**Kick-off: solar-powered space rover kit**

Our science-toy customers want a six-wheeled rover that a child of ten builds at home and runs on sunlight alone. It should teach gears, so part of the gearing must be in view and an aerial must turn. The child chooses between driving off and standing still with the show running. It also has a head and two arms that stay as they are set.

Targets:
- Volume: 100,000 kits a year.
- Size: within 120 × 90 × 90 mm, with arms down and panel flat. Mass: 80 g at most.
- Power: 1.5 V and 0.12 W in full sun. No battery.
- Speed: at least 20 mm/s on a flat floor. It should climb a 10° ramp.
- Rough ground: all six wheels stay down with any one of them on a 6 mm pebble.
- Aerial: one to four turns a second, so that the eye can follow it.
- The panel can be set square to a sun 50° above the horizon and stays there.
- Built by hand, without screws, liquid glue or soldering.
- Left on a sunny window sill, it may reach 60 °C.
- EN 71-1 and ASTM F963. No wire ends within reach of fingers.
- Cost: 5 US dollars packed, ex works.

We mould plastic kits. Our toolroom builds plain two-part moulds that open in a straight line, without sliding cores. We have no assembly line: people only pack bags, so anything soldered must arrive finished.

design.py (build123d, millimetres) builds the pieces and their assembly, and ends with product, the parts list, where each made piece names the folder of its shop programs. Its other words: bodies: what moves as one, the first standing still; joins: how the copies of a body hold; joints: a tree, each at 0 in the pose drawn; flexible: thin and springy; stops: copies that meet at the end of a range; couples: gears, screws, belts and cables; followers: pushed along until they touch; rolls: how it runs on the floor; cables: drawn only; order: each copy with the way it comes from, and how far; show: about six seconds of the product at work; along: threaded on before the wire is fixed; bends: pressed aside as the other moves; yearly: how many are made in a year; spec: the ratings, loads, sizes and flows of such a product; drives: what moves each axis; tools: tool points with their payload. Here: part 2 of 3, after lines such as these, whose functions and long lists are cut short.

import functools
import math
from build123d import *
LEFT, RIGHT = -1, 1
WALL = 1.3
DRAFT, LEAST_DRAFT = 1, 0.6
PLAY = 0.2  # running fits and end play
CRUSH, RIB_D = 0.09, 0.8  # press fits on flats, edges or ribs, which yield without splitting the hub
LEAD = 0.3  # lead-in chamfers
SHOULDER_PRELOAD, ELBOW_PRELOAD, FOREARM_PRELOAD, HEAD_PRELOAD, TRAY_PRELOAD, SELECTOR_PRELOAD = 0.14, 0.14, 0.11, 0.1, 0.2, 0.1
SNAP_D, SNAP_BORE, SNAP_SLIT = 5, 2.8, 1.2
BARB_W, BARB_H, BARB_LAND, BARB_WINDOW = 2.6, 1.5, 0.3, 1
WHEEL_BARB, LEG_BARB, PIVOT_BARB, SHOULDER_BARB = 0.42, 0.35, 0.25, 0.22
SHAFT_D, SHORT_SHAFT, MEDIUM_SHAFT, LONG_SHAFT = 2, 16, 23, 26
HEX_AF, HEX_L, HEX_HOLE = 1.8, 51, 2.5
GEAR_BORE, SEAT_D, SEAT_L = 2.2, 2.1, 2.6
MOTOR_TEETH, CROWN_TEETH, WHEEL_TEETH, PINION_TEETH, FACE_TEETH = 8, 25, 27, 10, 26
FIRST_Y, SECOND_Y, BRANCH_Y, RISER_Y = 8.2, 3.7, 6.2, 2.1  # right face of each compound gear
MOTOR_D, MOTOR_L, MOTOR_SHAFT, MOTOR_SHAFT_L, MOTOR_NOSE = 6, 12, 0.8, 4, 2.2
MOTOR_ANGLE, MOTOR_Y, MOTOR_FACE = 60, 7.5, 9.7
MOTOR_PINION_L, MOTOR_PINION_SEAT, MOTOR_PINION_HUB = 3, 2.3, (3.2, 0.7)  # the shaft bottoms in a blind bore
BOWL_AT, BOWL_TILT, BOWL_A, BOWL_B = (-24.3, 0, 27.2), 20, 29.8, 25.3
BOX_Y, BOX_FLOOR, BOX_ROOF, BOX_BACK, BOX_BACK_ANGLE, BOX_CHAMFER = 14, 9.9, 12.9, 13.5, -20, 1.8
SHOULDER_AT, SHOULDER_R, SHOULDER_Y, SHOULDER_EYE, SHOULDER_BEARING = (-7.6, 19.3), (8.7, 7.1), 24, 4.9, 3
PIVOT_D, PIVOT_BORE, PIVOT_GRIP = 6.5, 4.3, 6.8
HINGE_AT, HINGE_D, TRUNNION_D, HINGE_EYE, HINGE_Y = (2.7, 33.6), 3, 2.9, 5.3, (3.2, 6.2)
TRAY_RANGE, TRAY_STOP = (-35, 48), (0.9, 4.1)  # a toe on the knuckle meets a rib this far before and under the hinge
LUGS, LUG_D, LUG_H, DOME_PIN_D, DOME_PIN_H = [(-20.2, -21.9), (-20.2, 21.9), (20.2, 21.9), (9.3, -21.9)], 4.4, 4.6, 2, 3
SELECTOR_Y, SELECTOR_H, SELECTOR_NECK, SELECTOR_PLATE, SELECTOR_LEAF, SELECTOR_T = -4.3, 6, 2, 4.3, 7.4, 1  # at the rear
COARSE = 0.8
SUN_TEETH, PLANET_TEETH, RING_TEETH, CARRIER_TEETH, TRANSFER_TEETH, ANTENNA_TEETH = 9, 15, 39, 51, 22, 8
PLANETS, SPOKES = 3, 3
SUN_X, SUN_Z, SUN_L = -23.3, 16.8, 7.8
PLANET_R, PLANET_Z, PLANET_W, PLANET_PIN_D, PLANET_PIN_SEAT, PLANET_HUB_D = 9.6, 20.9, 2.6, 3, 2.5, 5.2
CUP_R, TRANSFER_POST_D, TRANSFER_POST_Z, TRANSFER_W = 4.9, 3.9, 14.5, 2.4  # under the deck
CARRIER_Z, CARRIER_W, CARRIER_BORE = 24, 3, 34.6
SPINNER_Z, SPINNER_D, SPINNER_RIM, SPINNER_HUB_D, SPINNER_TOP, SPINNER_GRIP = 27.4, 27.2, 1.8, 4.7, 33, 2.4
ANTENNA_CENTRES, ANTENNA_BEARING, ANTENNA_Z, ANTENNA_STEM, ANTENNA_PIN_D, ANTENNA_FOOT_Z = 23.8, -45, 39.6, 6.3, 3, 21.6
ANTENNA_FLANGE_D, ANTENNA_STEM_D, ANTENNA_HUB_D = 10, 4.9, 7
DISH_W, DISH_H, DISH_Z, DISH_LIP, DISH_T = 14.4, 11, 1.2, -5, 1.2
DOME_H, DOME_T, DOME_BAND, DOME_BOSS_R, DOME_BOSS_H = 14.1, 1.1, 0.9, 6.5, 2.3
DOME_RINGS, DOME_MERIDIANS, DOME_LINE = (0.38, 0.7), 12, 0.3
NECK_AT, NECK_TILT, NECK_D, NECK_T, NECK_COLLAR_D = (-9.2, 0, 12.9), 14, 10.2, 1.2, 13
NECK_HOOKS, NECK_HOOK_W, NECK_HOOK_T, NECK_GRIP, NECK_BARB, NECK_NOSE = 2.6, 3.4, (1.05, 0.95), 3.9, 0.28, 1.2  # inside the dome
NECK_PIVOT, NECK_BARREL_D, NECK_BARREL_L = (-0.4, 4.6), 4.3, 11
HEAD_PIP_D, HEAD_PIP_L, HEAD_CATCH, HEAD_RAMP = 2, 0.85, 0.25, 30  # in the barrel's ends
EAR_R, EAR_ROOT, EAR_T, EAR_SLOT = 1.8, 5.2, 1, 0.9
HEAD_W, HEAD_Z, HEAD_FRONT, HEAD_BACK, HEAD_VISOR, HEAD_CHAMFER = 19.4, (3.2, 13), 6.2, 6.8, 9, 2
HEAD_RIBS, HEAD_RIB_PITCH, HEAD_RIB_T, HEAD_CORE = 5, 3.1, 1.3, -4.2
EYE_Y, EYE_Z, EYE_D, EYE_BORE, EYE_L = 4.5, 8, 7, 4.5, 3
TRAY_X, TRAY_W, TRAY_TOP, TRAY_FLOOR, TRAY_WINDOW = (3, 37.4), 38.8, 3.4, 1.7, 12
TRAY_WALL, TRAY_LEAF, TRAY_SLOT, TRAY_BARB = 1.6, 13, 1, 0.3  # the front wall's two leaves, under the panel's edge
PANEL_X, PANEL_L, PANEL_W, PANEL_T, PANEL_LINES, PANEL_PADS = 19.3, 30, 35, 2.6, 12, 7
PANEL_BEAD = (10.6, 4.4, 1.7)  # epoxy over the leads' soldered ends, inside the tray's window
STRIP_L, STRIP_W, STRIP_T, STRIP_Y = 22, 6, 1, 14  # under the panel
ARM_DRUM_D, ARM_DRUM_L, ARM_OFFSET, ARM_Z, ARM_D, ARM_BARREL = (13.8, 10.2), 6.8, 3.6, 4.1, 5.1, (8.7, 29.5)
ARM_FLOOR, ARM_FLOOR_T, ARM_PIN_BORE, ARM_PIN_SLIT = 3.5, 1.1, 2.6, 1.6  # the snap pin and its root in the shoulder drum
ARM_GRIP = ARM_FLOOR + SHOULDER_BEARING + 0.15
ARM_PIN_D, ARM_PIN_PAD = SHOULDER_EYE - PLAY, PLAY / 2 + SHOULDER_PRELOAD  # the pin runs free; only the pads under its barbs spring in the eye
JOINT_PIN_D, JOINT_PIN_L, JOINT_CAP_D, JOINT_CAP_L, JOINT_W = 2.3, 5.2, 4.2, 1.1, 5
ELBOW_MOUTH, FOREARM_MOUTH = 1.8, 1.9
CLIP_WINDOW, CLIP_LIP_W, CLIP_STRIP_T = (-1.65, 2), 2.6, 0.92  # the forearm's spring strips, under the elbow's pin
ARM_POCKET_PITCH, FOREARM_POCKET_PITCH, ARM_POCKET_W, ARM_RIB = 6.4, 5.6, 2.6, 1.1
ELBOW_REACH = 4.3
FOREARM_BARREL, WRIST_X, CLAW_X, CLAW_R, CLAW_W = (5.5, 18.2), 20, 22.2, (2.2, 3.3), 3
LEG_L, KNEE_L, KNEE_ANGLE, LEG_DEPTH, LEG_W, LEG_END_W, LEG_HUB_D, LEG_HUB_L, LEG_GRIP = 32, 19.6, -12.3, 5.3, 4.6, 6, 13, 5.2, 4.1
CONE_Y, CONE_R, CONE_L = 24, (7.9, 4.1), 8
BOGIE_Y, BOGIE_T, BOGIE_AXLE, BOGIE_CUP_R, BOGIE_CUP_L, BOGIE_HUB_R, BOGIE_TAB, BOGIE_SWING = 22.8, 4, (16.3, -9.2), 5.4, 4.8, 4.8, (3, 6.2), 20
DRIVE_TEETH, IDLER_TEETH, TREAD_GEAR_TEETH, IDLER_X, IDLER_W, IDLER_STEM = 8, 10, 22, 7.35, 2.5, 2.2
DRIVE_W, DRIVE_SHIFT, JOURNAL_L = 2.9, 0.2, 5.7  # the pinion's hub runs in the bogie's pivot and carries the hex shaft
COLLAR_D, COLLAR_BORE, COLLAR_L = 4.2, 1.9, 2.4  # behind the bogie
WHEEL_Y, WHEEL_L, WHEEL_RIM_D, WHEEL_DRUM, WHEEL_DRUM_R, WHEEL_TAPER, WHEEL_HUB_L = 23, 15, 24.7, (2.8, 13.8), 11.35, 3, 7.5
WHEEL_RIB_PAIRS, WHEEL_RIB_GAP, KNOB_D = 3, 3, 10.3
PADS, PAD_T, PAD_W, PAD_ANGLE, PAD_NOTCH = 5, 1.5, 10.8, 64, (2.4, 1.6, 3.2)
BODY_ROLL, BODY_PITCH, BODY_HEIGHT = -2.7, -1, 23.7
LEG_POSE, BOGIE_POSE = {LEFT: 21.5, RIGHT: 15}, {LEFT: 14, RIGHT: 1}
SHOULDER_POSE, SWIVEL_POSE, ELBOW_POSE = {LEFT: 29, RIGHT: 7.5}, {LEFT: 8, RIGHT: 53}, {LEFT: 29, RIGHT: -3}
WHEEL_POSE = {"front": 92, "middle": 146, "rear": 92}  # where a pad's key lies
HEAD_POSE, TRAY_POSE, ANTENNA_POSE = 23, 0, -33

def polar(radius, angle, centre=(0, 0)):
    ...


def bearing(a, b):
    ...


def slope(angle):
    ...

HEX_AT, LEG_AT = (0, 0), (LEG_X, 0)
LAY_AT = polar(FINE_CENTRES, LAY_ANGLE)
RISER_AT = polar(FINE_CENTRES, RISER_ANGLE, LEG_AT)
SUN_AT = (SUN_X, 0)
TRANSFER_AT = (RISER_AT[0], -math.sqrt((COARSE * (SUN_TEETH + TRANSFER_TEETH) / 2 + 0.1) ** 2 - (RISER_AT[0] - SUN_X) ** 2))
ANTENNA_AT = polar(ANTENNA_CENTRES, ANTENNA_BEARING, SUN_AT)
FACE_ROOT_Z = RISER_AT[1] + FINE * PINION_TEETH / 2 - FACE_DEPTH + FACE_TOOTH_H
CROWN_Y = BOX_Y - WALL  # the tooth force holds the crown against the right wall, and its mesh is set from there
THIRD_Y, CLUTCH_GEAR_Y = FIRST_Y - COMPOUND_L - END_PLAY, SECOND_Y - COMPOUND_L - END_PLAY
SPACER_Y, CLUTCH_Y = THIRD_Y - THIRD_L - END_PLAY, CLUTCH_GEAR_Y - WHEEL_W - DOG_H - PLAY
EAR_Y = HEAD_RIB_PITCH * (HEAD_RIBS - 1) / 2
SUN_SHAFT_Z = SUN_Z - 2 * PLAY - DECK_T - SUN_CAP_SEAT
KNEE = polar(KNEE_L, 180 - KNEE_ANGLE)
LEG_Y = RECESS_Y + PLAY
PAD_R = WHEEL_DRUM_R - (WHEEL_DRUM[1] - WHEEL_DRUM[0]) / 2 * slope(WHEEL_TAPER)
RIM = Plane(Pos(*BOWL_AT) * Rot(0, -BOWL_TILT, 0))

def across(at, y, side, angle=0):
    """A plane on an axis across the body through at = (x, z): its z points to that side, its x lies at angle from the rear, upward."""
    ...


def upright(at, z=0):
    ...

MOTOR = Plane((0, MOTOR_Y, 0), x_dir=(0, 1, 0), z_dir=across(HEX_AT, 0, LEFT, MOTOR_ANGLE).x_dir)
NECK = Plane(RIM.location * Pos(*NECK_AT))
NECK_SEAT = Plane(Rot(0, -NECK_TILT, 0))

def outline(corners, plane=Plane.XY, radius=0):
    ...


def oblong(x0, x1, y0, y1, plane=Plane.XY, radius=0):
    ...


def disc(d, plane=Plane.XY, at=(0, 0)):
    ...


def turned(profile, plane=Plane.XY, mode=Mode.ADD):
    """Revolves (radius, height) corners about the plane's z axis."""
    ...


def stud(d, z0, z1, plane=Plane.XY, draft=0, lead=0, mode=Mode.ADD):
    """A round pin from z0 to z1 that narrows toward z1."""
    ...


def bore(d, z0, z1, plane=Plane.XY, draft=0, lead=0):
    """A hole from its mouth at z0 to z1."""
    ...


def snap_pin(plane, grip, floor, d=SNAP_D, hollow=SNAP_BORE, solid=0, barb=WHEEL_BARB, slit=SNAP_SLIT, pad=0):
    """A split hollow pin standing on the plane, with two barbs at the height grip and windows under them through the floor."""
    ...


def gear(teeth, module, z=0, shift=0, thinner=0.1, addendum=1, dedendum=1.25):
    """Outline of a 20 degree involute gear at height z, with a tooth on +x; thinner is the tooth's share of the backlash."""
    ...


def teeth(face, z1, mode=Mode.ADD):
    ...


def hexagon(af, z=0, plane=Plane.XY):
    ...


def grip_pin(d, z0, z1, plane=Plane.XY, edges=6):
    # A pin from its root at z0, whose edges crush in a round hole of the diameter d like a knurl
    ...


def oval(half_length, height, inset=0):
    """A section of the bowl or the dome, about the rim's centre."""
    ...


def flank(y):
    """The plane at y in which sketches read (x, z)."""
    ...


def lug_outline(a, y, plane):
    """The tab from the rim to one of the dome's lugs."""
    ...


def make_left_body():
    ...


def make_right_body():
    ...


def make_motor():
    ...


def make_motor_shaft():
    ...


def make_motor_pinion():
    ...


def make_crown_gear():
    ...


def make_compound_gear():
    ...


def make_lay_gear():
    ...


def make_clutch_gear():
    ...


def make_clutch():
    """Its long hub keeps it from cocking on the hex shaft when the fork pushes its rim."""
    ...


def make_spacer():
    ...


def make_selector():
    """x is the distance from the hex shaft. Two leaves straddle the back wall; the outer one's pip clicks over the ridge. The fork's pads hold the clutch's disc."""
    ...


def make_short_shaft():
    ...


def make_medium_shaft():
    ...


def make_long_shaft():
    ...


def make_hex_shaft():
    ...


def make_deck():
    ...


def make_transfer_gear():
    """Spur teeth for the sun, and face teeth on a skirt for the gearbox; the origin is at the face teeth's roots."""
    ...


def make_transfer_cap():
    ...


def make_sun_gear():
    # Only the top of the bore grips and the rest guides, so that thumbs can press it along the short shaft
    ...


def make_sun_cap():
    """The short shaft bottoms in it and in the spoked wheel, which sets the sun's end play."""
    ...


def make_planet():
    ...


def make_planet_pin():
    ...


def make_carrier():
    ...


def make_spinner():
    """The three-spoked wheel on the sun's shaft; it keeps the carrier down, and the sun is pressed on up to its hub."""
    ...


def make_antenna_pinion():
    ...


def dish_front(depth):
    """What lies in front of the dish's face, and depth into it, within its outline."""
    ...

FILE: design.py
def make_antenna():
    """The dish looks toward -x and upward; the stem is a cross between two round ends."""
    with BuildPart() as antenna:
        add(dish_front(DISH_T))
        add(dish_front(0), mode=Mode.SUBTRACT)
        with BuildPart():  # flange
            stud(ANTENNA_FLANGE_D, -0.5, 2)
            extrude(outline([(-5, 0.06), (0, 0), (5, 0.06), (5, 1.14), (0, 1.2), (-5, 1.14)], Plane.XZ), 5, both=True, mode=Mode.INTERSECT)
        with BuildPart():  # pedestal
            extrude(outline([(-4.6, 1), (3.2, 1), (3.2, 2.8), (1.1, 6.6), (-4.6, 6.6)], Plane.XZ), 2, both=True)
            extrude(outline([(-5, -1.04), (0, -1.1), (5, -1.04), (5, 1.04), (0, 1.1), (-5, 1.04)]), 8, mode=Mode.INTERSECT)
            add(dish_front(DISH_T / 2), mode=Mode.SUBTRACT)
        with BuildPart():  # stem
            stud(ANTENNA_STEM_D, 0.3, -ANTENNA_STEM)
            with BuildSketch(Plane.XY.offset(-0.5)):
                with GridLocations(4.3, 4.3, 2, 2):
                    Rectangle(3, 3)
            extrude(amount=1.6 - ANTENNA_STEM, mode=Mode.SUBTRACT)
        grip_pin(ANTENNA_PIN_D, -ANTENNA_STEM, -ANTENNA_STEM - 3, Plane.XY.rotated((0, 0, 90)))
    return antenna.part


# Dome, neck and head; the dome's origin is the centre of its rim
@functools.cache
def dome_cap(inset):
    """A cap of circular profile on an oval base, with an upright band at the rim."""
    r, h, base = BOWL_A - inset, DOME_H - inset, -abs(inset)
    rise, run = h - DOME_BAND, r - 0.06 - 0.5 * inset
    with BuildPart() as cap:
        with BuildSketch(Plane.XZ):
            with BuildLine():
                RadiusArc((run, DOME_BAND), (0, h), -(run**2 + rise**2) / (2 * rise))
                Polyline((0, h), (0, base), (r, base), (run, DOME_BAND))
            make_face()
        revolve(axis=Axis.Z)
        scale(by=(1, (BOWL_B - inset) / (BOWL_A - inset), 1))
    return cap.part


def dome_boss():
    at = RIM.to_local_coords(Vector(*ANTENNA_AT, BOWL_AT[2] + (ANTENNA_AT[0] - BOWL_AT[0]) * slope(BOWL_TILT)))
    return upright((at.X + 0.4, at.Y))


def make_dome():
    boss, seat = dome_boss(), Plane(Pos(*NECK_AT) * NECK_SEAT.location)
    with BuildPart() as lines:
        with BuildSketch():
            with PolarLocations(0, DOME_MERIDIANS // 2, 0, 180):
                Rectangle(2 * BOWL_A, DOME_LINE)
            for ring in DOME_RINGS:
                add(oval(ring * BOWL_A, 0, -DOME_LINE / 2) - oval(ring * BOWL_A, 0, DOME_LINE / 2))
            Circle(0.9)
            add(oval(0.96 * BOWL_A, 0), mode=Mode.INTERSECT)
        extrude(amount=DOME_H + 1)
        add(dome_cap(-DOME_LINE / 2), mode=Mode.INTERSECT)
    with BuildPart() as dome:
        add(dome_cap(0))
        add(lines.part)
        for a, y in LUGS[:3]:
            extrude(lug_outline(a, y, Plane.XY), 1)
            inward, along = -math.copysign(1, y), -math.copysign(1, a)
            for start, way in (((a - along * 1.5, y), (0, inward)), ((a + along * 1.3, y - inward * 0.6), (along * 0.5, inward * 0.87))):
                extrude(outline([(0, 0.5), (7, 0.5), (7, 2.8), (0, 2.8)], Plane((*start, 0), x_dir=(*way, 0), z_dir=(way[1], -way[0], 0))), 0.5, both=True)
        stud(2 * DOME_BOSS_R, 0, DOME_BOSS_H, boss, draft=2, lead=LEAD)
        turned([(0, -2), (NECK_COLLAR_D / 2 + 0.6, -2), (NECK_COLLAR_D / 2 - 0.7, 0), (0, 0)], seat)
        add(dome_cap(DOME_T), mode=Mode.SUBTRACT)

        # The antenna's flat, sunk into the cap
        with BuildPart():
            stud(2 * DOME_BOSS_R + 1.6, DOME_H, DOME_BOSS_H - DOME_T, boss, draft=DRAFT)
            add(dome_cap(DOME_T / 2), mode=Mode.INTERSECT)
            stud(2 * DOME_BOSS_R - 1, DOME_BOSS_H - DOME_T, DOME_BOSS_H, boss)
        bore(2 * DOME_BOSS_R - 0.6, DOME_H, DOME_BOSS_H, boss, draft=DRAFT)
        bore(2 * (DOME_BOSS_R - DOME_T), 0, DOME_BOSS_H - DOME_T, boss, draft=2)
        bore(ANTENNA_STEM_D + 1, 0, DOME_BOSS_H, Plane(boss.location * Pos(0.25, 0, 0)))

        # The neck's seat with its two slots, and the sockets of the body's pins
        loft([disc(NECK_D - 0.6, seat), Pos(0, 0, -NECK_GRIP) * disc(NECK_D - 1.6, seat)])  # deep, so that the hooks are long enough to spring
        bore(NECK_D + 0.4, 3, 0, seat)
        for way in (-1, 1):
            extrude(oblong(NECK_AT[0] + way * (NECK_HOOKS - 1.9), NECK_AT[0] + way * (NECK_HOOKS + 0.05), -NECK_HOOK_W / 2 - 0.1, NECK_HOOK_W / 2 + 0.1, Plane.XY.offset(NECK_AT[2] - NECK_GRIP - 1)), NECK_GRIP + 3, taper=-LEAST_DRAFT, mode=Mode.SUBTRACT)
        for at in LUGS:
            stud(LUG_D, 0, LUG_H, upright(at), draft=DRAFT, lead=0.1)
            bore(DOME_PIN_D, 0, DOME_PIN_H, upright(at), lead=0.2)
            bore(DOME_PIN_D + 0.1, LUG_H, DOME_PIN_H, upright(at), draft=2)
    return dome.part


def make_neck():
    with BuildPart() as neck:
        turned([(0, 0), (NECK_D / 2, 0), (NECK_D / 2, NECK_T - 0.3), (NECK_D / 2 - 0.4, NECK_T), (0, NECK_T + 0.1)], NECK_SEAT)
        extrude(outline([(-4.4, 0), (-2, -1), (-2, 1)], NECK_SEAT.offset(NECK_T - 0.1)), 0.6)  # arrow that points forward
        loft([disc(4.6, NECK_SEAT.offset(0.6), (0.4, 0)), disc(3.6, Plane.XY.offset(NECK_PIVOT[1]), (NECK_PIVOT[0], 0))])
        for side in (LEFT, RIGHT):
            barrel = across(NECK_PIVOT, 0, side)
            stud(NECK_BARREL_D, 0, NECK_BARREL_L / 2, barrel, draft=LEAST_DRAFT, lead=LEAD)
            bore(HEAD_PIP_D + 0.1, NECK_BARREL_L / 2, NECK_BARREL_L / 2 - 3, barrel, draft=LEAST_DRAFT)
            end = across(NECK_PIVOT, side * NECK_BARREL_L / 2, side, 90 - BOWL_TILT - HEAD_POSE)  # a groove with a ramp leads the head's pip to the catch
            land, r, rim = HEAD_CATCH - HEAD_PIP_L, HEAD_PIP_D / 2 + 0.05, NECK_BARREL_D / 2 + 0.1
            groove = [(0, 0), (0, land), (r, land), (rim, land - (rim - r) * slope(HEAD_RAMP)), (rim, 0)]
            extrude(outline(groove, Plane(end.origin, x_dir=end.x_dir, z_dir=-end.y_dir)), HEAD_PIP_D / 2 + 0.04, both=True, mode=Mode.SUBTRACT)
        for way in (-1, 1):
            x = way * NECK_HOOKS
            under = x * slope(NECK_TILT) - NECK_GRIP - 0.1
            root, back, barb, end = x - way * NECK_HOOK_T[0], x - way * NECK_HOOK_T[1], x + way * NECK_BARB, under - NECK_NOSE
            hook = [(root, 0.3 + x * slope(NECK_TILT)), (x, 0.6 + x * slope(NECK_TILT)), (x, under), (barb, under - 0.07), (barb, under - 0.3), (x - way * 0.1, end), (back, end), (back, under)]
            extrude(outline(hook, Plane.XZ), NECK_HOOK_W / 2, both=True, taper=LEAST_DRAFT)
    return neck.part


def head_section(x, inset=0):
    """The head's outline across at x: it narrows both ways from the pivot's plane."""
    i = inset + abs(x) * slope(LEAST_DRAFT)
    w, (z0, z1), c = HEAD_W / 2 - i, (HEAD_Z[0] + i, HEAD_Z[1] - i), HEAD_CHAMFER - 0.58 * inset
    return outline([(-w, z0), (w, z0), (w, z1 - c), (w - c, z1), (c - w, z1), (-w, z1 - c)], Plane.YZ.offset(x))


def ear_room(side):
    w = HEAD_RIB_T / 2 + EAR_SLOT
    return oblong(side * EAR_Y - w, side * EAR_Y + w, HEAD_Z[0], HEAD_Z[0] + 2, Plane.YZ.offset(HEAD_CORE))


def make_head():
    z0, z1 = HEAD_Z
    with BuildPart() as head:
        loft([head_section(x) for x in (-HEAD_VISOR, 0, HEAD_BACK)], ruled=True)
        loft([head_section(x, i) for x, i in ((-HEAD_VISOR, 1), (-HEAD_FRONT, 1.1))], ruled=True, mode=Mode.SUBTRACT)
        with BuildSketch(Plane.XZ):
            with BuildLine():
                Polyline((-HEAD_FRONT + 2.6, z0), (-12, z0), (-12, z1 - 2.3), (-HEAD_VISOR, z1 - 2.3), (-HEAD_FRONT - 0.6, z1 - 2.8), (-HEAD_FRONT, z1 - 3.6), (-HEAD_FRONT, z0 + 2.8))
                RadiusArc((-HEAD_FRONT, z0 + 2.8), (-HEAD_FRONT + 2.6, z0), -3.6)
            make_face()
            add(outline([(HEAD_BACK - 2.2, z0), (HEAD_BACK, z0), (HEAD_BACK, z0 + 2)]))
        extrude(amount=HEAD_W, both=True, mode=Mode.SUBTRACT)

        # Cored from behind, between five ribs
        with BuildPart(mode=Mode.SUBTRACT):
            loft([head_section(HEAD_BACK, 1), head_section(HEAD_CORE, 1.25)], ruled=True)
            for side in (LEFT, RIGHT):  # the outer ribs are cut free of the floor, so that the ears spring with them
                extrude(ear_room(side), HEAD_BACK - HEAD_CORE)
            with BuildSketch(Plane.YZ.offset(-HEAD_FRONT)):
                with GridLocations(HEAD_RIB_PITCH, 0, HEAD_RIBS, 1):
                    Rectangle(HEAD_RIB_T, 3 * z1)
            extrude(amount=HEAD_FRONT + HEAD_BACK, taper=LEAST_DRAFT, mode=Mode.SUBTRACT)
        for side in (LEFT, RIGHT):
            eye = Plane((-HEAD_FRONT, side * EYE_Y, EYE_Z), z_dir=(-1, 0, 0))
            grip_pin(EYE_BORE, 0, 1.9, eye, edges=12)
            turned([(0, 1.9), (1.9, 1.9), (1.1, 2.25), (0, 2.4)], eye)
            stud(1.1, -0.5, 0.6, Plane((-HEAD_FRONT, 0, EYE_Z + side * 2.2), z_dir=(-1, 0, 0)), lead=0.2)
            with BuildSketch(flank(side * EAR_Y)):
                Circle(EAR_R)
                Polygon((-EAR_R, 0), (EAR_R, 0), (EAR_ROOT / 2, z0 + 0.3), (-EAR_ROOT / 2, z0 + 0.3), align=None)
            extrude(amount=EAR_T / 2, both=True)
            land = NECK_BARREL_L / 2 - HEAD_PRELOAD  # springs against the barrel's end
            turned([(0, EAR_Y), (EAR_R - 0.1, EAR_Y - EAR_T / 2), (HEAD_PIP_D / 2 + 0.35, land), (0, land)], across((0, 0), 0, side))
            stud(HEAD_PIP_D, land, land - HEAD_PIP_L, across((0, 0), 0, side), lead=0.1)
    return head.part


def make_eye():
    with BuildPart() as eye:
        stud(EYE_D, 0, EYE_L, draft=3, lead=0.15)
        bore(EYE_BORE, 0, EYE_L, lead=0.2)
    return eye.part


# Tray and panel; the tray's origin is on its hinge
def tray_section(w):
    lean = slope(LEAST_DRAFT)
    return outline([(-w, 0), (-w + 7 * lean, -7), (w - 7 * lean, -7), (w, 0), (w - 4 * lean, 4), (-w + 4 * lean, 4)], Plane.YZ)


def make_tray():
    (x0, x1), w = TRAY_X, TRAY_W / 2
    with BuildPart() as tray:
        extrude(outline([(x0, 0), (x0, TRAY_TOP - 1.2), (x0 + 1.2, TRAY_TOP), (x1 - 0.6, TRAY_TOP), (x1, TRAY_TOP - 0.6), (x1, 0), (x1 - 0.8, -0.9), (x1 - 6, -1.1), (x1 - 8, -3), (x0 + 5, -5.4), (x0 + 1.6, -5.4), (x0 + 0.1, -3.2)], Plane.XZ), w, both=True)
        extrude(tray_section(w), x1, mode=Mode.INTERSECT)
        with BuildPart():  # raised side plates
            extrude(outline([(5.8, 0.6), (7.2, 2), (29.4, 2), (30.6, 0.6), (30.5, -3.2), (28.8, -4.8), (9, -6.6), (6, -4)], Plane.XZ, 0.8), w + 1, both=True)
            extrude(tray_section(w + 0.8), x1, mode=Mode.INTERSECT)
        extrude(oblong(x0 - 1, x1 + 1, -w + 1.1, w - 1.1, Plane.XY.offset(-7)), 5, taper=LEAST_DRAFT, mode=Mode.SUBTRACT)
        extrude(oblong(x0 + TRAY_WALL, x1 - 1.6, -w + 1.2, w - 1.2, Plane.XY.offset(-2)), TRAY_FLOOR + 0.8, taper=DRAFT, mode=Mode.SUBTRACT)
        extrude(oblong(x0 - 1, x1 - 2.4, -w + 1.2, w - 1.2, Plane.XY.offset(TRAY_FLOOR)), 3, mode=Mode.SUBTRACT)
        extrude(oblong(PANEL_X - TRAY_WINDOW / 2, PANEL_X + TRAY_WINDOW / 2, -TRAY_WINDOW / 2, TRAY_WINDOW / 2, radius=2), 3, mode=Mode.SUBTRACT)
        for side in (LEFT, RIGHT):
            extrude(oblong(PANEL_X - STRIP_L / 2 - 0.2, PANEL_X + STRIP_L / 2 + 0.2, side * STRIP_Y - STRIP_W / 2 - 0.2, side * STRIP_Y + STRIP_W / 2 + 0.2, Plane.XY.offset(TRAY_FLOOR)), -0.2, mode=Mode.SUBTRACT)

        # Slots part two leaves from the front wall, and a cross rib behind them carries the knuckle.
        # Each leaf's pad brakes on an eye of the body, and its barb snaps behind that eye, which holds the tray in the first half while the second is put on.
        knuckle, leaf, rib = HINGE_Y[0] - PLAY, x0 + TRAY_WALL, x0 + TRAY_WALL + TRAY_SLOT
        tip, face, catch = knuckle + TRAY_SLOT, (HINGE_EYE - HINGE_D + TRUNNION_D) / 2 - TRAY_PRELOAD, HINGE_Y[1] + PLAY
        extrude(oblong(rib, rib + WALL, 1 - w, w - 1, Plane.XY.offset(-2)), TRAY_FLOOR + 1)
        for side in (LEFT, RIGHT):
            extrude(oblong(leaf - 0.1, rib, side * TRAY_LEAF, side * (TRAY_LEAF + TRAY_SLOT / 2 + WALL), Plane.XY.offset(-2)), TRAY_FLOOR + 1)
            slot = [(x0 - 1, knuckle), (rib, knuckle), (rib, TRAY_LEAF), (leaf, TRAY_LEAF), (leaf, tip), (x0 - 1, tip)]
            extrude(outline([(x, side * y) for x, y in slot]), TRAY_TOP, both=True, mode=Mode.SUBTRACT)
            stud(TRAY_SLOT, -2, TRAY_FLOOR, upright((leaf + TRAY_SLOT / 2, side * TRAY_LEAF)), mode=Mode.SUBTRACT)
            pad = [(x0 + 0.3, tip), (face, tip), (face, tip + 1), (face + TRAY_PRELOAD, catch), (face - TRAY_BARB, catch), (face - TRAY_BARB, catch + BARB_LAND), (x0 + 0.3, catch + 2.6)]
            extrude(outline([(x, side * y) for x, y in pad]), 1.2, both=True)
            stud(TRUNNION_D, 0, HINGE_Y[1] - PLAY, across((0, 0), 0, side), lead=LEAD)
        heel, toe = (polar(math.hypot(TRAY_STOP[0], drop), bearing((0, 0), (-TRAY_STOP[0], -drop)) - TRAY_RANGE[1]) for drop in (1, TRAY_STOP[1]))
        with BuildSketch(Plane.XZ):
            Circle(2.1)
            add(outline([(0, -1.9), (rib + 0.5, -1.9), (rib + 0.5, TRAY_FLOOR), (0, TRAY_FLOOR)]))
            add(outline([heel, toe, (toe[0] - 0.6, 0), (-1, 1.8), (0, 0)]))
        extrude(amount=knuckle, both=True)
    return tray.part


def make_panel_strip():
    with BuildPart() as strip:
        extrude(oblong(-STRIP_L / 2, STRIP_L / 2, -STRIP_W / 2, STRIP_W / 2, radius=0.5), STRIP_T)
    return strip.part


def make_panel_grid():
    """The cell's silver fingers and bus bar."""
    with BuildPart() as grid:
        with BuildSketch(Plane.XY.offset(PANEL_T)):
            with GridLocations(0, (PANEL_W - 9) / (PANEL_LINES - 1), 1, PANEL_LINES):
                Rectangle(PANEL_L - 6, 0.35)
            with Locations((3.3 - PANEL_L / 2, 0)):
                Rectangle(0.7, PANEL_W - 8)
        extrude(amount=-0.2)
    return grid.part


def make_panel():
    with BuildPart() as panel:
        extrude(oblong(-PANEL_L / 2, PANEL_L / 2, -PANEL_W / 2, PANEL_W / 2, radius=0.6), 1)
        loft([oblong(i - PANEL_L / 2, PANEL_L / 2 - i, i - PANEL_W / 2, PANEL_W / 2 - i, Plane.XY.offset(z), 0.6 + i / 2) for i, z in ((0, 1), (0.9, 2.05), (2.6, PANEL_T))])  # resin pillow
        add(make_panel_grid(), mode=Mode.SUBTRACT)
        length, width, depth = PANEL_BEAD  # covers both solder pads
        extrude(oblong(-length / 2, length / 2, -width / 2, width / 2, radius=2), -depth)
    return panel.part


# Arms
def arm_snap():
    return Plane((0, 0, ARM_FLOOR), x_dir=(*polar(1, -20), 0), z_dir=(0, 0, -1))


def upper_arm():
    """The left upper arm: the drum stands on z = 0 and the arm points to -x."""
    (d0, d1), (x0, x1), r = ARM_DRUM_D, ARM_BARREL, ARM_D / 2
    along = Plane((0, ARM_OFFSET, ARM_Z), x_dir=(0, 1, 0), z_dir=(-1, 0, 0))
    cap = x1 + JOINT_PIN_L
    with BuildPart() as arm:
        turned([(0, 0), (d0 / 2, 0), (d0 / 2 - 0.1, 1), (d1 / 2 + 0.2, ARM_DRUM_L - 0.3), (d1 / 2 - 0.1, ARM_DRUM_L), (0, ARM_DRUM_L)])
        turned([(0, 1), (2, 1), (2, x0 - 1), (1.7, x0 - 0.9), (1.7, x0), (r - 0.5, x0), (r, x0 + 0.7), (r, x1 - 0.4), (r - 0.4, x1), (JOINT_PIN_D / 2, x1), (JOINT_PIN_D / 2, cap), (JOINT_CAP_D / 2, cap), (JOINT_CAP_D / 2, cap + JOINT_CAP_L), (0, cap + JOINT_CAP_L)], along)
        with BuildSketch():  # web under the neck
            Circle(d0 / 2 - 0.05)
            add(oblong(-d0, -1, ARM_OFFSET - 1.95, ARM_OFFSET + 1.95), mode=Mode.INTERSECT)
        extrude(amount=ARM_Z)
        bore(8, ARM_DRUM_L, ARM_FLOOR + ARM_FLOOR_T, draft=DRAFT)
        bore(9.6, 0, ARM_FLOOR, draft=12)
        snap_pin(arm_snap(), ARM_GRIP, ARM_FLOOR_T, ARM_PIN_D, ARM_PIN_BORE, 0, SHOULDER_BARB, ARM_PIN_SLIT, ARM_PIN_PAD)
        extrude(oblong(-0.55, 0.55, -4.1, 4.1, arm_snap().offset(-ARM_FLOOR_T)), ARM_FLOOR + ARM_FLOOR_T + 0.5 - ARM_DRUM_L)  # cross bar
        for k in range(3):
            start = x0 + 1.4 + k * ARM_POCKET_PITCH
            extrude(oblong(ARM_RIB - start - ARM_POCKET_PITCH, -start, ARM_OFFSET - ARM_POCKET_W / 2, ARM_OFFSET + ARM_POCKET_W / 2, Plane.XY.offset(ARM_Z - r)), ARM_D - 1.4, taper=DRAFT, mode=Mode.SUBTRACT)
    return arm.part


def handed(part):
    with BuildPart() as other:
        add(mirror(part, Plane.YZ, mode=Mode.PRIVATE))
    return other.part


def make_left_upper_arm():
    return upper_arm()


def make_right_upper_arm():
    return handed(upper_arm())


def clip_slot(plane, mouth, preload):
    """A C-clip's eye, tight on the joint pin, with its mouth toward -x."""
    with BuildSketch(plane) as slot:
        Circle((JOINT_PIN_D - preload) / 2)
        add(outline([(0, -mouth / 2), (-1.5, -mouth / 2), (-3, -1.5), (-3, 1.5), (-1.5, mouth / 2), (0, mouth / 2)]))
    return slot.sketch


def make_elbow():
    """Clips on the upper arm's pin along z, and offers the same pin along +x."""
    cap = ELBOW_REACH + JOINT_PIN_L
    with BuildPart() as elbow:
        extrude(oblong(-2.7, ELBOW_REACH, -JOINT_W / 2, JOINT_W / 2, radius=0.9), JOINT_W / 2, both=True)
        fillet(elbow.edges().filter_by(Plane.XY), 0.3)
        with BuildSketch():
            add(clip_slot(Plane.XY, ELBOW_MOUTH, ELBOW_PRELOAD))
            with Locations((2.6, 0)):
                SlotOverall(2.9, 1.1, 90)
            add(oblong(0, 2.6, -0.4, 0.4))  # lets the jaws spring from the far end of the slot
        extrude(amount=JOINT_W / 2, both=True, mode=Mode.SUBTRACT)
        stud(JOINT_PIN_D, ELBOW_REACH, cap, Plane.YZ)
        stud(JOINT_CAP_D, cap, cap + JOINT_CAP_L, Plane.YZ, lead=0.15)
    return elbow.part


def forearm_window(z):
    return oblong(*CLIP_WINDOW, -CLIP_LIP_W / 2, CLIP_LIP_W / 2, Plane.XY.offset(z))

def beside_lips(side):
    """The room over one spring strip; a saddle in its middle carries the pin."""
    (x0, x1), low, seat = CLIP_WINDOW, CLIP_STRIP_T - JOINT_W / 2, -JOINT_PIN_D / 2
    corners = [(x0, JOINT_W), (x0, low + 0.25), (x0 + 0.25, low), (-0.4, low), (-0.3, seat), (0.3, seat), (0.4, low), (x1 - 0.25, low), (x1, low + 0.25), (x1, JOINT_W)]
    with BuildPart() as room:
        extrude(outline(corners, flank(side * CLIP_LIP_W / 2)), JOINT_W, dir=(0, side, 0))
    return room.part


def make_forearm():
    """Clips on the elbow's pin along y and reaches along +x; the clip's mouth and the pockets open to +z."""
    (x0, x1), r, w, preload = FOREARM_BARREL, ARM_D / 2, JOINT_W / 2, FOREARM_PRELOAD / 2
    pin = Plane((0, 0, 0), x_dir=(0, 0, -1), z_dir=(0, 1, 0))
    with BuildPart() as forearm:
        extrude(outline([(-2.6, 0.5 - w), (-2.1, -w), (3.6, -w), (4.5, -1.6), (4.5, 1.6), (3.6, w), (-2, w), (-2.6, 1.9)], Plane.XZ), w, both=True)
        turned([(0, 4.5), (1.8, 4.5), (1.8, x0), (r - 0.5, x0), (r, x0 + 0.6), (r, x1 - 0.9), (1.5, x1), (1.1, x1), (1.1, WRIST_X), (0, WRIST_X)], Plane.YZ)
        extrude(clip_slot(pin, FOREARM_MOUTH, FOREARM_PRELOAD), w, both=True, mode=Mode.SUBTRACT)
        for side in (LEFT, RIGHT):  # the lips stand only over the window; the two thin strips beside it are the clip's spring
            add(beside_lips(side), mode=Mode.SUBTRACT)
        extrude(forearm_window(-0.5), -w, mode=Mode.SUBTRACT)
        extrude(oblong(preload - JOINT_PIN_D / 2, JOINT_PIN_D / 2 - preload, -CLIP_LIP_W / 2, CLIP_LIP_W / 2), -w, mode=Mode.SUBTRACT)
        with BuildSketch(Plane.XY.offset(w)):
            with Locations((2.9, 0)):
                SlotOverall(2.9, 1.1, 90)
        extrude(amount=-3, mode=Mode.SUBTRACT)
        for k in range(2):
            start = x0 + ARM_RIB + k * FOREARM_POCKET_PITCH
            extrude(oblong(start, start + FOREARM_POCKET_PITCH - ARM_RIB, -ARM_POCKET_W / 2, ARM_POCKET_W / 2, Plane.XY.offset(r)), 1.4 - ARM_D, taper=DRAFT, mode=Mode.SUBTRACT)
        with BuildSketch() as claw:
            with Locations((CLAW_X, 0)):
                Circle(CLAW_R[1])
                Circle(CLAW_R[0], mode=Mode.SUBTRACT)
            add(outline([(CLAW_X, 0), polar(6, -42, (CLAW_X, 0)), polar(6, 42, (CLAW_X, 0))]), mode=Mode.SUBTRACT)
            fillet(claw.vertices(), 0.4)
        extrude(amount=CLAW_W / 2, both=True)
        extrude(disc(2.8, at=(WRIST_X, 0)), w, both=True)
        for way in (-1, 1):
            bore(1, way * w, way * (w - 1.2), upright((WRIST_X, 0)))
    return forearm.part


# Legs, bogies and wheels; z points away from the body
CONE_Z = CONE_Y - LEG_Y
AXLE_GRIP = WHEEL_Y + WHEEL_HUB_L + PLAY


def leg_stations():
    """Upright planes across the leg, through its web: at the hub, the knee, the cone's rim and within the cone; with each the leg's height and the mitre's stretch."""
    first, second = 180 - KNEE_ANGLE, bearing(KNEE, (-LEG_L, 0)) % 360
    rows = [((0, 0), first, LEG_W, LEG_W, 1), (KNEE, (first + second) / 2, LEG_W, LEG_W, 1 / math.cos(math.radians(first - second) / 2))]
    rows += [(polar(-back, second, (-LEG_L, 0)), second, CONE_Z, LEG_END_W, 1) for back in (CONE_R[0] - 0.2, CONE_R[1])]
    return [(Plane((*at, top - height / 2), x_dir=(*polar(1, way + 90), 0), z_dir=(*polar(1, way), 0)), height, stretch) for at, way, top, height, stretch in rows]


def leg_section(plane, height, stretch, upper_channel=True):
    w, h, web, lean = stretch * LEG_DEPTH / 2, height / 2, 0.85, height / 2 * slope(DRAFT)
    lower = [(w - 1.1 - lean, -web), (w - 1.05, -h), (w - lean, -h), (w, 0), (w - lean, h)]
    half = lower + ([(w - 1.05, h), (w - 1.1 - lean, web)] if upper_channel else [])
    return outline(half + [(-u, v) for u, v in half[::-1]], plane)


def leg_snap():
    return Plane(Pos(-LEG_L, 0, CONE_Z) * Rot(0, 0, 45))


def leg():
    """The left leg: an H section from the hub, over the knee, to the cone that carries the wheel."""
    nose = CONE_Z - CONE_L
    stations = leg_stations()
    with BuildPart() as part:
        loft([leg_section(*station) for station in stations[:3]], ruled=True)
        extrude(leg_section(*stations[2], upper_channel=False), CONE_R[0] - 0.2 - CONE_R[1], dir=stations[2][0].z_dir)
        stud(LEG_HUB_D, 0, LEG_HUB_L, lead=0.4)
        turned([(0, LEG_GRIP - 2 * PLAY), (3.9, LEG_GRIP - 2 * PLAY), (5.3, LEG_HUB_L), (0, LEG_HUB_L)], mode=Mode.SUBTRACT)
        bore(SNAP_D + PLAY, 0, LEG_HUB_L, lead=0.5)
        axle = upright((-LEG_L, 0))
        with BuildSketch(Plane.XZ.shift_origin((-LEG_L, 0, 0))):
            with BuildLine():
                Polyline((CONE_R[1], nose), (0, nose), (0, CONE_Z), (CONE_R[0], CONE_Z), (CONE_R[0], CONE_Z - 0.8))
                RadiusArc((CONE_R[0], CONE_Z - 0.8), (CONE_R[1], nose), 17)
            make_face()
        revolve(axis=Axis(axle.origin, (0, 0, 1)))
        bore(SNAP_D + 2 * BARB_WINDOW - 0.4, nose, nose + 2, axle)
        with BuildSketch(Plane.XZ.shift_origin((-LEG_L, 0, 0))):  # spinner nose
            with BuildLine():
                Polyline((0.4, nose - 2.7), (0, nose - 2.7), (0, nose + 2), (2.1, nose + 2), (2.05, nose + 0.2))
                RadiusArc((2.05, nose + 0.2), (0.4, nose - 2.7), 3.4)
            make_face()
        revolve(axis=Axis(axle.origin, (0, 0, 1)))
        turned([(4.5, CONE_Z), (6.6, CONE_Z), (5.7, CONE_Z - 3), (4.6, CONE_Z - 3)], axle, Mode.SUBTRACT)
        snap_pin(leg_snap(), AXLE_GRIP - CONE_Y, CONE_L - 2.5)
        bore(SNAP_BORE - 0.3, CONE_Z, nose + 2.5, axle, draft=DRAFT)
    return part.part


def make_left_leg():
    return leg()


def make_right_leg():
    return handed(leg())


def bogie_outline(inset):
    x, z = BOGIE_AXLE
    half = [(11.2 - 0.5 * inset, 3.9 - inset), (x + 1.4 - 0.8 * inset, z + 3.2 - 0.6 * inset), (x - 3.6 + 0.8 * inset, z - 0.4 + 0.6 * inset), (8.1 + 0.5 * inset, -3.3 + inset)]
    return outline(half + [(-u, v) for u, v in half[::-1]])


def make_bogie():
    hub_end = BOX_Y + PLAY - BOGIE_Y
    axles = [upright((way * BOGIE_AXLE[0], BOGIE_AXLE[1])) for way in (-1, 1)]
    with BuildPart() as bogie:
        extrude(bogie_outline(0), -BOGIE_T, taper=DRAFT)
        extrude(bogie_outline(1.1).moved(Pos(0, 0, -WALL)), WALL - BOGIE_T, mode=Mode.SUBTRACT)
        for axle in axles:
            stud(2 * BOGIE_CUP_R, 0, -BOGIE_CUP_L, axle, draft=DRAFT)
        stud(2 * BOGIE_HUB_R, 0, hub_end, draft=LEAST_DRAFT)
        extrude(oblong(-BOGIE_TAB[0] / 2 - 0.08, BOGIE_TAB[0] / 2 + 0.08, -BOGIE_TAB[1], -3), hub_end, taper=LEAST_DRAFT)
        bore(PIVOT_D + PLAY, hub_end, 0, draft=LEAST_DRAFT, lead=0.4)
        bore(PIVOT_D + 2 * (PIVOT_BARB + LEAD), 0, BOX_Y + PIVOT_GRIP - PLAY - BOGIE_Y)
        for way, axle in zip((-1, 1), axles):
            bore(2 * BOGIE_CUP_R - 2.3, -BOGIE_CUP_L, -WALL, axle, draft=DRAFT)
            snap_pin(axle, AXLE_GRIP - BOGIE_Y, WALL)
            idler = upright((way * IDLER_X, 0))
            stud(IDLER_STEM + 2, -WALL, -BOGIE_T, idler)
            bore(IDLER_STEM + PLAY, 0, -BOGIE_T, idler, lead=0.2)
    return bogie.part


def make_idler():
    with BuildPart() as idler:
        teeth(gear(IDLER_TEETH, COARSE, thinner=0.06, addendum=1.15, dedendum=1.4), IDLER_W)
        stud(IDLER_STEM, 0, -BOGIE_T - 2 * PLAY)
        grip_pin(COLLAR_BORE, -BOGIE_T - 2 * PLAY, -BOGIE_T - 2 * PLAY - COLLAR_L)
        bore(3, IDLER_W, 1, draft=5)
    return idler.part


def make_collar():
    with BuildPart() as collar:
        stud(COLLAR_D, 0, COLLAR_L, lead=0.15)
        bore(COLLAR_BORE, COLLAR_L, 0, lead=0.1)
    return collar.part


def make_drive_pinion():
    face = DRIVE_W
    with BuildPart() as pinion:
        teeth(gear(DRIVE_TEETH, COARSE, shift=DRIVE_SHIFT, thinner=0.06, dedendum=1.5), face)
        turned([(0, face), (KNOB_D / 2, face), (KNOB_D / 2, face + 0.9), (3.6, face + 1.5), (1.8, face + 1.8), (0, face + 1.8)])
        for way in (-1, 1):  # finger notches
            extrude(outline([(-1.2, face + 2), (0, face + 0.6), (1.2, face + 2)], Plane.YZ.offset(way * 2.6)), way * 3, mode=Mode.SUBTRACT)
        stud(PIVOT_BORE - PLAY + 0.02, 0, -JOURNAL_L, draft=LEAST_DRAFT, lead=LEAD)
        seat = HEX_L / 2 - WHEEL_Y
        loft([hexagon(HEX_AF + 0.2, -JOURNAL_L), hexagon(HEX_AF + 0.05, seat)], mode=Mode.SUBTRACT)
        for k in range(3):  # the hexagon carries the torque; three ribs crush on its flats and keep the pinion on
            stud(RIB_D, seat, seat - SEAT_L, upright(polar((HEX_AF - CRUSH + RIB_D) / 2, 30 + 120 * k)), lead=0.2)
        bore(HEX_AF, -JOURNAL_L, 0.5 - JOURNAL_L, lead=0.4)
        bore(3, face + 1.8, face + 0.8)
    return pinion.part


def wheel_shell():
    """The cup that all six wheels share: a tapered drum with a rim, ribs and keys for the pads, three pairs of ribs inside."""
    (z0, z1), rim = WHEEL_DRUM, WHEEL_RIM_D / 2
    r0, floor = WHEEL_DRUM_R - (z1 - z0) * slope(WHEEL_TAPER), z0 + WALL
    with BuildPart() as outside:
        loft([oblong(r - 0.5, r + 0.9, -w, w, Plane.XY.offset(z)) for r, w, z in ((r0, 0.45, z0 + 0.3), (WHEEL_DRUM_R, 0.58, z1))])
    with BuildPart() as key:
        loft([oblong(WHEEL_DRUM_R - 0.6, WHEEL_DRUM_R + h, -w / 2 + 0.15, w / 2 - 0.15, Plane.XY.offset(z)) for h, w, z in ((0.7, PAD_NOTCH[1], z1 - PAD_NOTCH[2] + 0.1), (0.9, PAD_NOTCH[0], z1))])
    with BuildPart() as ribs:
        for y in (-WHEEL_RIB_GAP / 2, WHEEL_RIB_GAP / 2):
            loft([oblong(r, outer, y - w, y + w, Plane.XY.offset(z)) for r, outer, w, z in ((6, 9.2, 0.58, floor - 0.2), (9.2, 10.6, 0.45, WHEEL_L - 0.3))])
    turned([(0, z0), (r0, z0), (WHEEL_DRUM_R, z1), (rim, z1), (rim, z1 + 0.6), (rim - 0.7, WHEEL_L), (10.3, WHEEL_L), (10.1, z1), (8.7, floor), (4.9, floor), (4.7, WHEEL_HUB_L), (0, WHEEL_HUB_L)])
    with PolarLocations(0, PADS, 180 / PADS):
        add(outside.part)
    with PolarLocations(0, PADS):
        add(key.part)
    with PolarLocations(0, WHEEL_RIB_PAIRS, 180 / PADS):
        add(ribs.part)


def make_driven_wheel():
    with BuildPart() as wheel:
        wheel_shell()
        teeth(gear(TREAD_GEAR_TEETH, COARSE, thinner=0.14, addendum=0.95, dedendum=1.45), WHEEL_DRUM[0])
        turned([(3.9, 0), (6.6, 0), (6.5, WHEEL_DRUM[0]), (4, WHEEL_DRUM[0])], mode=Mode.SUBTRACT)
        bore(SNAP_D + PLAY, 0, WHEEL_HUB_L, lead=0.5)
    return wheel.part


def make_front_wheel():
    face = CONE_Y + PLAY - WHEEL_Y
    with BuildPart() as wheel:
        wheel_shell()
        turned([(0, face), (8.8, face), (9.8, WHEEL_DRUM[0]), (0, WHEEL_DRUM[0])])
        turned([(4.2, face), (7.4, face), (7.3, WHEEL_DRUM[0]), (4.3, WHEEL_DRUM[0])], mode=Mode.SUBTRACT)
        bore(SNAP_D + PLAY, face, WHEEL_HUB_L, lead=0.5)
    return wheel.part


def make_tread_pad():
    """A flat foam pad as it lies round the drum, about z; its notch sits on the wheel's key."""
    mouth, end, depth = PAD_NOTCH
    with BuildPart() as pad:
        with BuildSketch(Plane(Rot(0, 0, -PAD_ANGLE / 2) * Plane.XZ.location)):
            with Locations((PAD_R + PAD_T / 2, 0)):
                Rectangle(PAD_T, PAD_W)
        revolve(axis=Axis.Z, revolution_arc=PAD_ANGLE)
        extrude(outline([(-mouth / 2, PAD_W / 2), (-end / 2, PAD_W / 2 - depth), (end / 2, PAD_W / 2 - depth), (mouth / 2, PAD_W / 2)], Plane.YZ), 2 * PAD_R, mode=Mode.SUBTRACT)
    return pad.part


# Where everything stands
FRAME = Pos(0, 0, BODY_HEIGHT) * Rot(BODY_ROLL, BODY_PITCH, 0)
SIDES = {LEFT: "left", RIGHT: "right"}


def meshed(angle, driver_teeth, driver_at, follower_teeth, follower_at):
    """The angle of a gear whose teeth lie in the gaps of its driver."""
    line = bearing(driver_at, follower_at)
    return line + 180 + (180 - (angle - line) * driver_teeth) / follower_teeth


def on_axle(at, y, angle=0, side=LEFT):
    return FRAME * across(at, y, side, angle).location


def outboard(at, y, side, pitch=0):
    """The place of a leg, bogie or arm, whose front rises with pitch."""
    return on_axle(at, side * y, 90 * (1 + side) - pitch, side)


def standing(at, z, angle=0):
    return FRAME * Pos(*at, z) * Rot(0, 0, angle)


first_angle = meshed(MOTOR_ANGLE, PINION_TEETH, HEX_AT, WHEEL_TEETH, LAY_AT)
second_angle = meshed(first_angle, PINION_TEETH, LAY_AT, WHEEL_TEETH, HEX_AT)
lay_angle = meshed(second_angle, PINION_TEETH, HEX_AT, WHEEL_TEETH, LAY_AT)
hex_angle = meshed(lay_angle, PINION_TEETH, LAY_AT, WHEEL_TEETH, HEX_AT)
branch_angle = meshed(first_angle, PINION_TEETH, LAY_AT, WHEEL_TEETH, LEG_AT)
riser_angle = meshed(branch_angle, PINION_TEETH, LEG_AT, WHEEL_TEETH, RISER_AT)
transfer_angle = 90 + (180 + (riser_angle - 90) * PINION_TEETH) / FACE_TEETH
sun_angle = meshed(transfer_angle, TRANSFER_TEETH, TRANSFER_AT, SUN_TEETH, SUN_AT) % (360 / SUN_TEETH)
carrier_angle = sun_angle * SUN_TEETH / (SUN_TEETH + RING_TEETH)

motor_at = FRAME * Plane(MOTOR.offset(MOTOR_FACE).origin, x_dir=MOTOR.x_dir, z_dir=-MOTOR.z_dir).location
gear_at = {
    "motor": motor_at * Pos(0, 0, MOTOR_SHAFT_L - MOTOR_PINION_SEAT) * Rot(0, 0, 180 / MOTOR_TEETH),
    "crown": on_axle(HEX_AT, CROWN_Y, MOTOR_ANGLE),
    "first gear": on_axle(LAY_AT, FIRST_Y, first_angle),
    "second gear": on_axle(HEX_AT, SECOND_Y, second_angle),
    "lay gear": on_axle(LAY_AT, THIRD_Y, lay_angle),
    "drive": on_axle(HEX_AT, CLUTCH_GEAR_Y, hex_angle),
    "hex shaft": on_axle(HEX_AT, 0, hex_angle),
    "branch gear": on_axle(LEG_AT, BRANCH_Y, branch_angle),
    "riser gear": on_axle(RISER_AT, RISER_Y, riser_angle),
    "transfer gear": standing(TRANSFER_AT, FACE_ROOT_Z, transfer_angle),
    "sun": standing(SUN_AT, SUN_Z, sun_angle),
    "carrier": standing(SUN_AT, CARRIER_Z, carrier_angle),
    "antenna": standing(ANTENNA_AT, CARRIER_Z, meshed(carrier_angle, CARRIER_TEETH, SUN_AT, ANTENNA_TEETH, ANTENNA_AT)),
}
planet_spots = [polar(PLANET_R, carrier_angle + 360 * k / PLANETS, SUN_AT) for k in range(PLANETS)]
planet_at = [standing(at, PLANET_Z, meshed(sun_angle, SUN_TEETH, SUN_AT, PLANET_TEETH, at)) for at in planet_spots]
selector_at = FRAME * Rot(0, -BOX_BACK_ANGLE, 0) * Pos(0, SELECTOR_Y, 0)
tray_at = FRAME * Pos(HINGE_AT[0], 0, HINGE_AT[1]) * Rot(0, -TRAY_POSE, 0)
strip_z = TRAY_FLOOR - 0.2
panel_at = tray_at * Pos(PANEL_X, 0, strip_z + STRIP_T)
dome_at, neck_at = FRAME * RIM.location, FRAME * NECK.location
head_at = neck_at * Pos(NECK_PIVOT[0], 0, NECK_PIVOT[1]) * Rot(0, BOWL_TILT + HEAD_POSE, 0)

leg_at, bogie_at, front_wheel_at, arm_at, elbow_at, forearm_at = {}, {}, {}, {}, {}, {}
idler_at, driven_wheel_at = {}, {}
for side, name in SIDES.items():
    leg_at[side] = outboard(LEG_AT, LEG_Y, side, -LEG_POSE[side])
    bogie_at[side] = outboard(HEX_AT, BOGIE_Y, side, BOGIE_POSE[side])
    front_wheel_at[f"{name} front wheel"] = on_axle(polar(LEG_L, 180 + LEG_POSE[side], LEG_AT), side * WHEEL_Y, WHEEL_POSE["front"], side)
    for way, place in ((-1, "middle"), (1, "rear")):
        idler = polar(way * IDLER_X, -BOGIE_POSE[side])
        axle = polar(math.hypot(*BOGIE_AXLE), bearing(HEX_AT, (way * BOGIE_AXLE[0], BOGIE_AXLE[1])) - BOGIE_POSE[side])
        idler_angle = meshed(hex_angle, DRIVE_TEETH, HEX_AT, IDLER_TEETH, idler)
        wheel_angle = meshed(idler_angle, IDLER_TEETH, idler, TREAD_GEAR_TEETH, axle)
        wheel_angle += round((WHEEL_POSE[place] - wheel_angle) * TREAD_GEAR_TEETH / 360) * 360 / TREAD_GEAR_TEETH
        idler_at[f"{name} {place} idler"] = on_axle(idler, side * WHEEL_Y, idler_angle, side)
        driven_wheel_at[f"{name} {place} wheel"] = on_axle(axle, side * WHEEL_Y, wheel_angle, side)
    arm_at[side] = outboard(SHOULDER_AT, SHOULDER_Y, side, SHOULDER_POSE[side])
    out, up = polar(1, SWIVEL_POSE[side])
    elbow_at[side] = arm_at[side] * Plane((side * (ARM_BARREL[1] + JOINT_PIN_L / 2), ARM_OFFSET, ARM_Z), x_dir=(0, up, out), z_dir=(side, 0, 0)).location
    ahead, up = polar(1, ELBOW_POSE[side])
    forearm_at[side] = elbow_at[side] * Plane((ELBOW_REACH + JOINT_PIN_L / 2, 0, 0), x_dir=(0, -side * up, ahead), z_dir=(0, -side * ahead, -up)).location
wheel_at = {**front_wheel_at, **driven_wheel_at}
pad_seat = Pos(PAD_R, 0, sum(WHEEL_DRUM) / 2) * Rot(0, WHEEL_TAPER, 0) * Pos(-PAD_R, 0, 0)

if __name__ == "__main__":
    compound_gear, medium_shaft, planet, planet_pin = make_compound_gear(), make_medium_shaft(), make_planet(), make_planet_pin()
    bogie, idler, collar, drive_pinion, driven_wheel, front_wheel = make_bogie(), make_idler(), make_collar(), make_drive_pinion(), make_driven_wheel(), make_front_wheel()
    tread_pad, panel_strip, eye, elbow, forearm = make_tread_pad(), make_panel_strip(), make_eye(), make_elbow(), make_forearm()
    assembly = Compound(children=[
        FRAME * make_right_body(),  # Right body-1
        FRAME * make_left_body(),  # Left body-1
        motor_at * make_motor(),  # Motor-1
        motor_at * make_motor_shaft(),  # Motor shaft-1
        gear_at["motor"] * make_motor_pinion(),  # Motor pinion-1
        gear_at["crown"] * make_crown_gear(),  # Crown gear-1
        *[gear_at[name] * compound_gear for name in ("first gear", "second gear", "branch gear", "riser gear")],  # Compound gear
        gear_at["lay gear"] * make_lay_gear(),  # Lay gear-1
        on_axle(LAY_AT, 0) * make_long_shaft(),  # Long shaft-1
        *[on_axle(at, 0) * medium_shaft for at in (LEG_AT, RISER_AT)],  # Medium shaft
        on_axle(LAY_AT, SPACER_Y) * make_spacer(),  # Spacer-1
        gear_at["drive"] * make_clutch_gear(),  # Clutch gear-1
        on_axle(HEX_AT, CLUTCH_Y, hex_angle) * make_clutch(),  # Clutch-1
        gear_at["hex shaft"] * make_hex_shaft(),  # Hex shaft-1
        selector_at * make_selector(),  # Selector-1
        standing(SUN_AT, 0) * make_deck(),  # Deck-1
        gear_at["transfer gear"] * make_transfer_gear(),  # Transfer gear-1
        standing(TRANSFER_AT, TRANSFER_POST_Z) * make_transfer_cap(),  # Transfer cap-1
        gear_at["sun"] * make_sun_gear(),  # Sun gear-1
        standing(SUN_AT, SUN_SHAFT_Z + SHORT_SHAFT / 2) * make_short_shaft(),  # Short shaft-1
        standing(SUN_AT, SUN_SHAFT_Z) * make_sun_cap(),  # Sun cap-1
        standing(SUN_AT, SPINNER_Z, carrier_angle) * make_spinner(),  # Spoked wheel-1
        gear_at["carrier"] * make_carrier(),  # Carrier ring-1
        *[place * planet for place in planet_at],  # Planet
        *[place * planet_pin for place in planet_at],  # Planet pin
        gear_at["antenna"] * make_antenna_pinion(),  # Antenna pinion-1
        standing(ANTENNA_AT, ANTENNA_Z, ANTENNA_POSE) * make_antenna(),  # Antenna-1
        dome_at * make_dome(),  # Dome-1
        neck_at * make_neck(),  # Neck-1
        head_at * make_head(),  # Head-1
        *[head_at * Pos(-HEAD_FRONT, side * EYE_Y, EYE_Z) * Rot(0, -90, 0) * eye for side in SIDES],  # Eye
        tray_at * make_tray(),  # Tray-1
        *[tray_at * Pos(PANEL_X, side * STRIP_Y, strip_z) * panel_strip for side in SIDES],  # Panel strip
        panel_at * make_panel(),  # Solar panel-1
        panel_at * make_panel_grid(),  # Solar cell grid-1
        arm_at[LEFT] * make_left_upper_arm(),  # Left upper arm-1
        arm_at[RIGHT] * make_right_upper_arm(),  # Right upper arm-1
        *[place * elbow for place in elbow_at.values()],  # Elbow
        *[place * forearm for place in forearm_at.values()],  # Forearm
        leg_at[LEFT] * make_left_leg(),  # Left leg-1
        leg_at[RIGHT] * make_right_leg(),  # Right leg-1
        *[place * bogie for place in bogie_at.values()],  # Bogie
        *[on_axle(HEX_AT, side * WHEEL_Y, hex_angle, side) * drive_pinion for side in SIDES],  # Drive pinion
        *[place * idler for place in idler_at.values()],  # Idler
        *[place * Pos(0, 0, -BOGIE_T - COLLAR_L - 2 * PLAY) * collar for place in idler_at.values()],  # Collar
        *[place * front_wheel for place in front_wheel_at.values()],  # Front wheel
        *[place * driven_wheel for place in driven_wheel_at.values()],  # Driven wheel
        *[place * Rot(0, 0, 360 * k / PADS) * pad_seat * tread_pad for place in wheel_at.values() for k in range(PADS)],  # Tread pad
    ])


# The product
def point(place, x=0, y=0, z=0):
    return [round(v, 4) for v in (place * Pos(x, y, z)).position]


def way(place, x=0, y=0, z=0):
    return [round(v, 6) for v in (place * Pos(x, y, z)).position - place.position]


def moulded(folder, finish, material="ABS"):
    return {"folder": folder, "material": material, "finish": finish}


def hinge(name, on, place, axis, **more):
    return {"name": name, "type": "hinge", "on": on, "moves": name, "at": point(place), "axis": axis, **more}


def couple(follows, drive, ratio, follower, driver, **more):
    return {"follows": follows, "drive": drive, "ratio": ratio, "between": [follower, driver], **more}


def put(copies, direction, travel):
    return {"put": copies if isinstance(copies, list) else [copies], "from": direction, "travel": travel}


WHITE, GREY, ORANGE, ACETAL = "#e9e8dd plastic", "#4b4d5a plastic", "#f4581c plastic", "acetal (POM)"
MOTOR_UNIT = "coreless motor 6 x 12, shaft 0.8, solar winding 1.5 V 60 mA, 9000 rpm"
PANEL_UNIT = "solar panel 1.5 V 0.12 W, 30 x 35 x 2.6, epoxy, soldered ends sealed in an epoxy bead"
ACROSS, UP, RIM_UP = way(FRAME, y=1), way(FRAME, z=1), way(dome_at, z=1)
DOWN, OUT = way(FRAME, z=-1), {side: way(FRAME, y=side) for side in SIDES}
# The arms have no stops: a joint turns all round, or until the arm meets a wheel, the body or the dome
SHOULDER_RANGE = {LEFT: [-63, 173], RIGHT: [-33, 181]}
SWIVEL_RANGE = {LEFT: {}, RIGHT: {"range": [-148, 101]}}
STAGE = WHEEL_TEETH / PINION_TEETH
POSED = ["tray", "head", "left leg", "left bogie", *[f"{name} {joint}" for name in SIDES.values() for joint in ("shoulder", "swivel", "elbow")]]
wheel_copy = {**{name: f"Front wheel-{k}" for k, name in enumerate(front_wheel_at, 1)}, **{name: f"Driven wheel-{k}" for k, name in enumerate(driven_wheel_at, 1)}}
pads = {name: [f"Tread pad-{PADS * n + k}" for k in range(1, PADS + 1)] for n, name in enumerate(wheel_at)}

bodies = {
    "frame": ["Right body-1", "Left body-1", "Motor-1", "Medium shaft-1", "Medium shaft-2", "Long shaft-1", "Spacer-1", "Deck-1", "Transfer cap-1", "Dome-1", "Neck-1"],
    "motor": ["Motor shaft-1", "Motor pinion-1"],
    "crown": ["Crown gear-1"],
    "first gear": ["Compound gear-1"],
    "second gear": ["Compound gear-2"],
    "branch gear": ["Compound gear-3"],
    "riser gear": ["Compound gear-4"],
    "lay gear": ["Lay gear-1"],
    "drive": ["Clutch gear-1"],
    "hex shaft": ["Hex shaft-1", "Drive pinion-1", "Drive pinion-2"],
    "clutch": ["Clutch-1"],
    "selector": ["Selector-1"],
    "transfer gear": ["Transfer gear-1"],
    "sun": ["Sun gear-1", "Short shaft-1", "Sun cap-1", "Spoked wheel-1"],
    "carrier": ["Carrier ring-1", "Planet pin-1", "Planet pin-2", "Planet pin-3"],
    **{f"planet {k}": [f"Planet-{k}"] for k in (1, 2, 3)},
    "antenna": ["Antenna-1", "Antenna pinion-1"],
    "head": ["Head-1", "Eye-1", "Eye-2"],
    "tray": ["Tray-1", "Panel strip-1", "Panel strip-2", "Solar panel-1", "Solar cell grid-1"],
    **{name: [f"Idler-{k}", f"Collar-{k}"] for k, name in enumerate(idler_at, 1)},
    **{name: [wheel_copy[name], *pads[name]] for name in wheel_at},
}
joins = [
    ["Left body-1", "Right body-1", "press"],
    ["Motor pinion-1", "Motor shaft-1", "press"], ["Deck-1", "Right body-1", "press"], ["Transfer cap-1", "Deck-1", "press"],
    ["Solar cell grid-1", "Solar panel-1", "glue"],  # the fingers are printed on the cell and potted with it
    *[[copy, "Short shaft-1", "press"] for copy in ("Sun gear-1", "Sun cap-1", "Spoked wheel-1")],
    *[[f"Planet pin-{k}", "Carrier ring-1", "press"] for k in (1, 2, 3)],
    ["Antenna-1", "Antenna pinion-1", "press"], ["Dome-1", "Left body-1", "press"], ["Dome-1", "Right body-1", "press"], ["Neck-1", "Dome-1", "snap"], ["Head-1", "Neck-1", "snap"],
    *[[f"Collar-{k}", f"Idler-{k}", "press"] for k in (1, 2, 3, 4)],
    *[[pad, wheel_copy[name], "glue"] for name in wheel_at for pad in pads[name]],  # self-adhesive, like the panel's strips
]
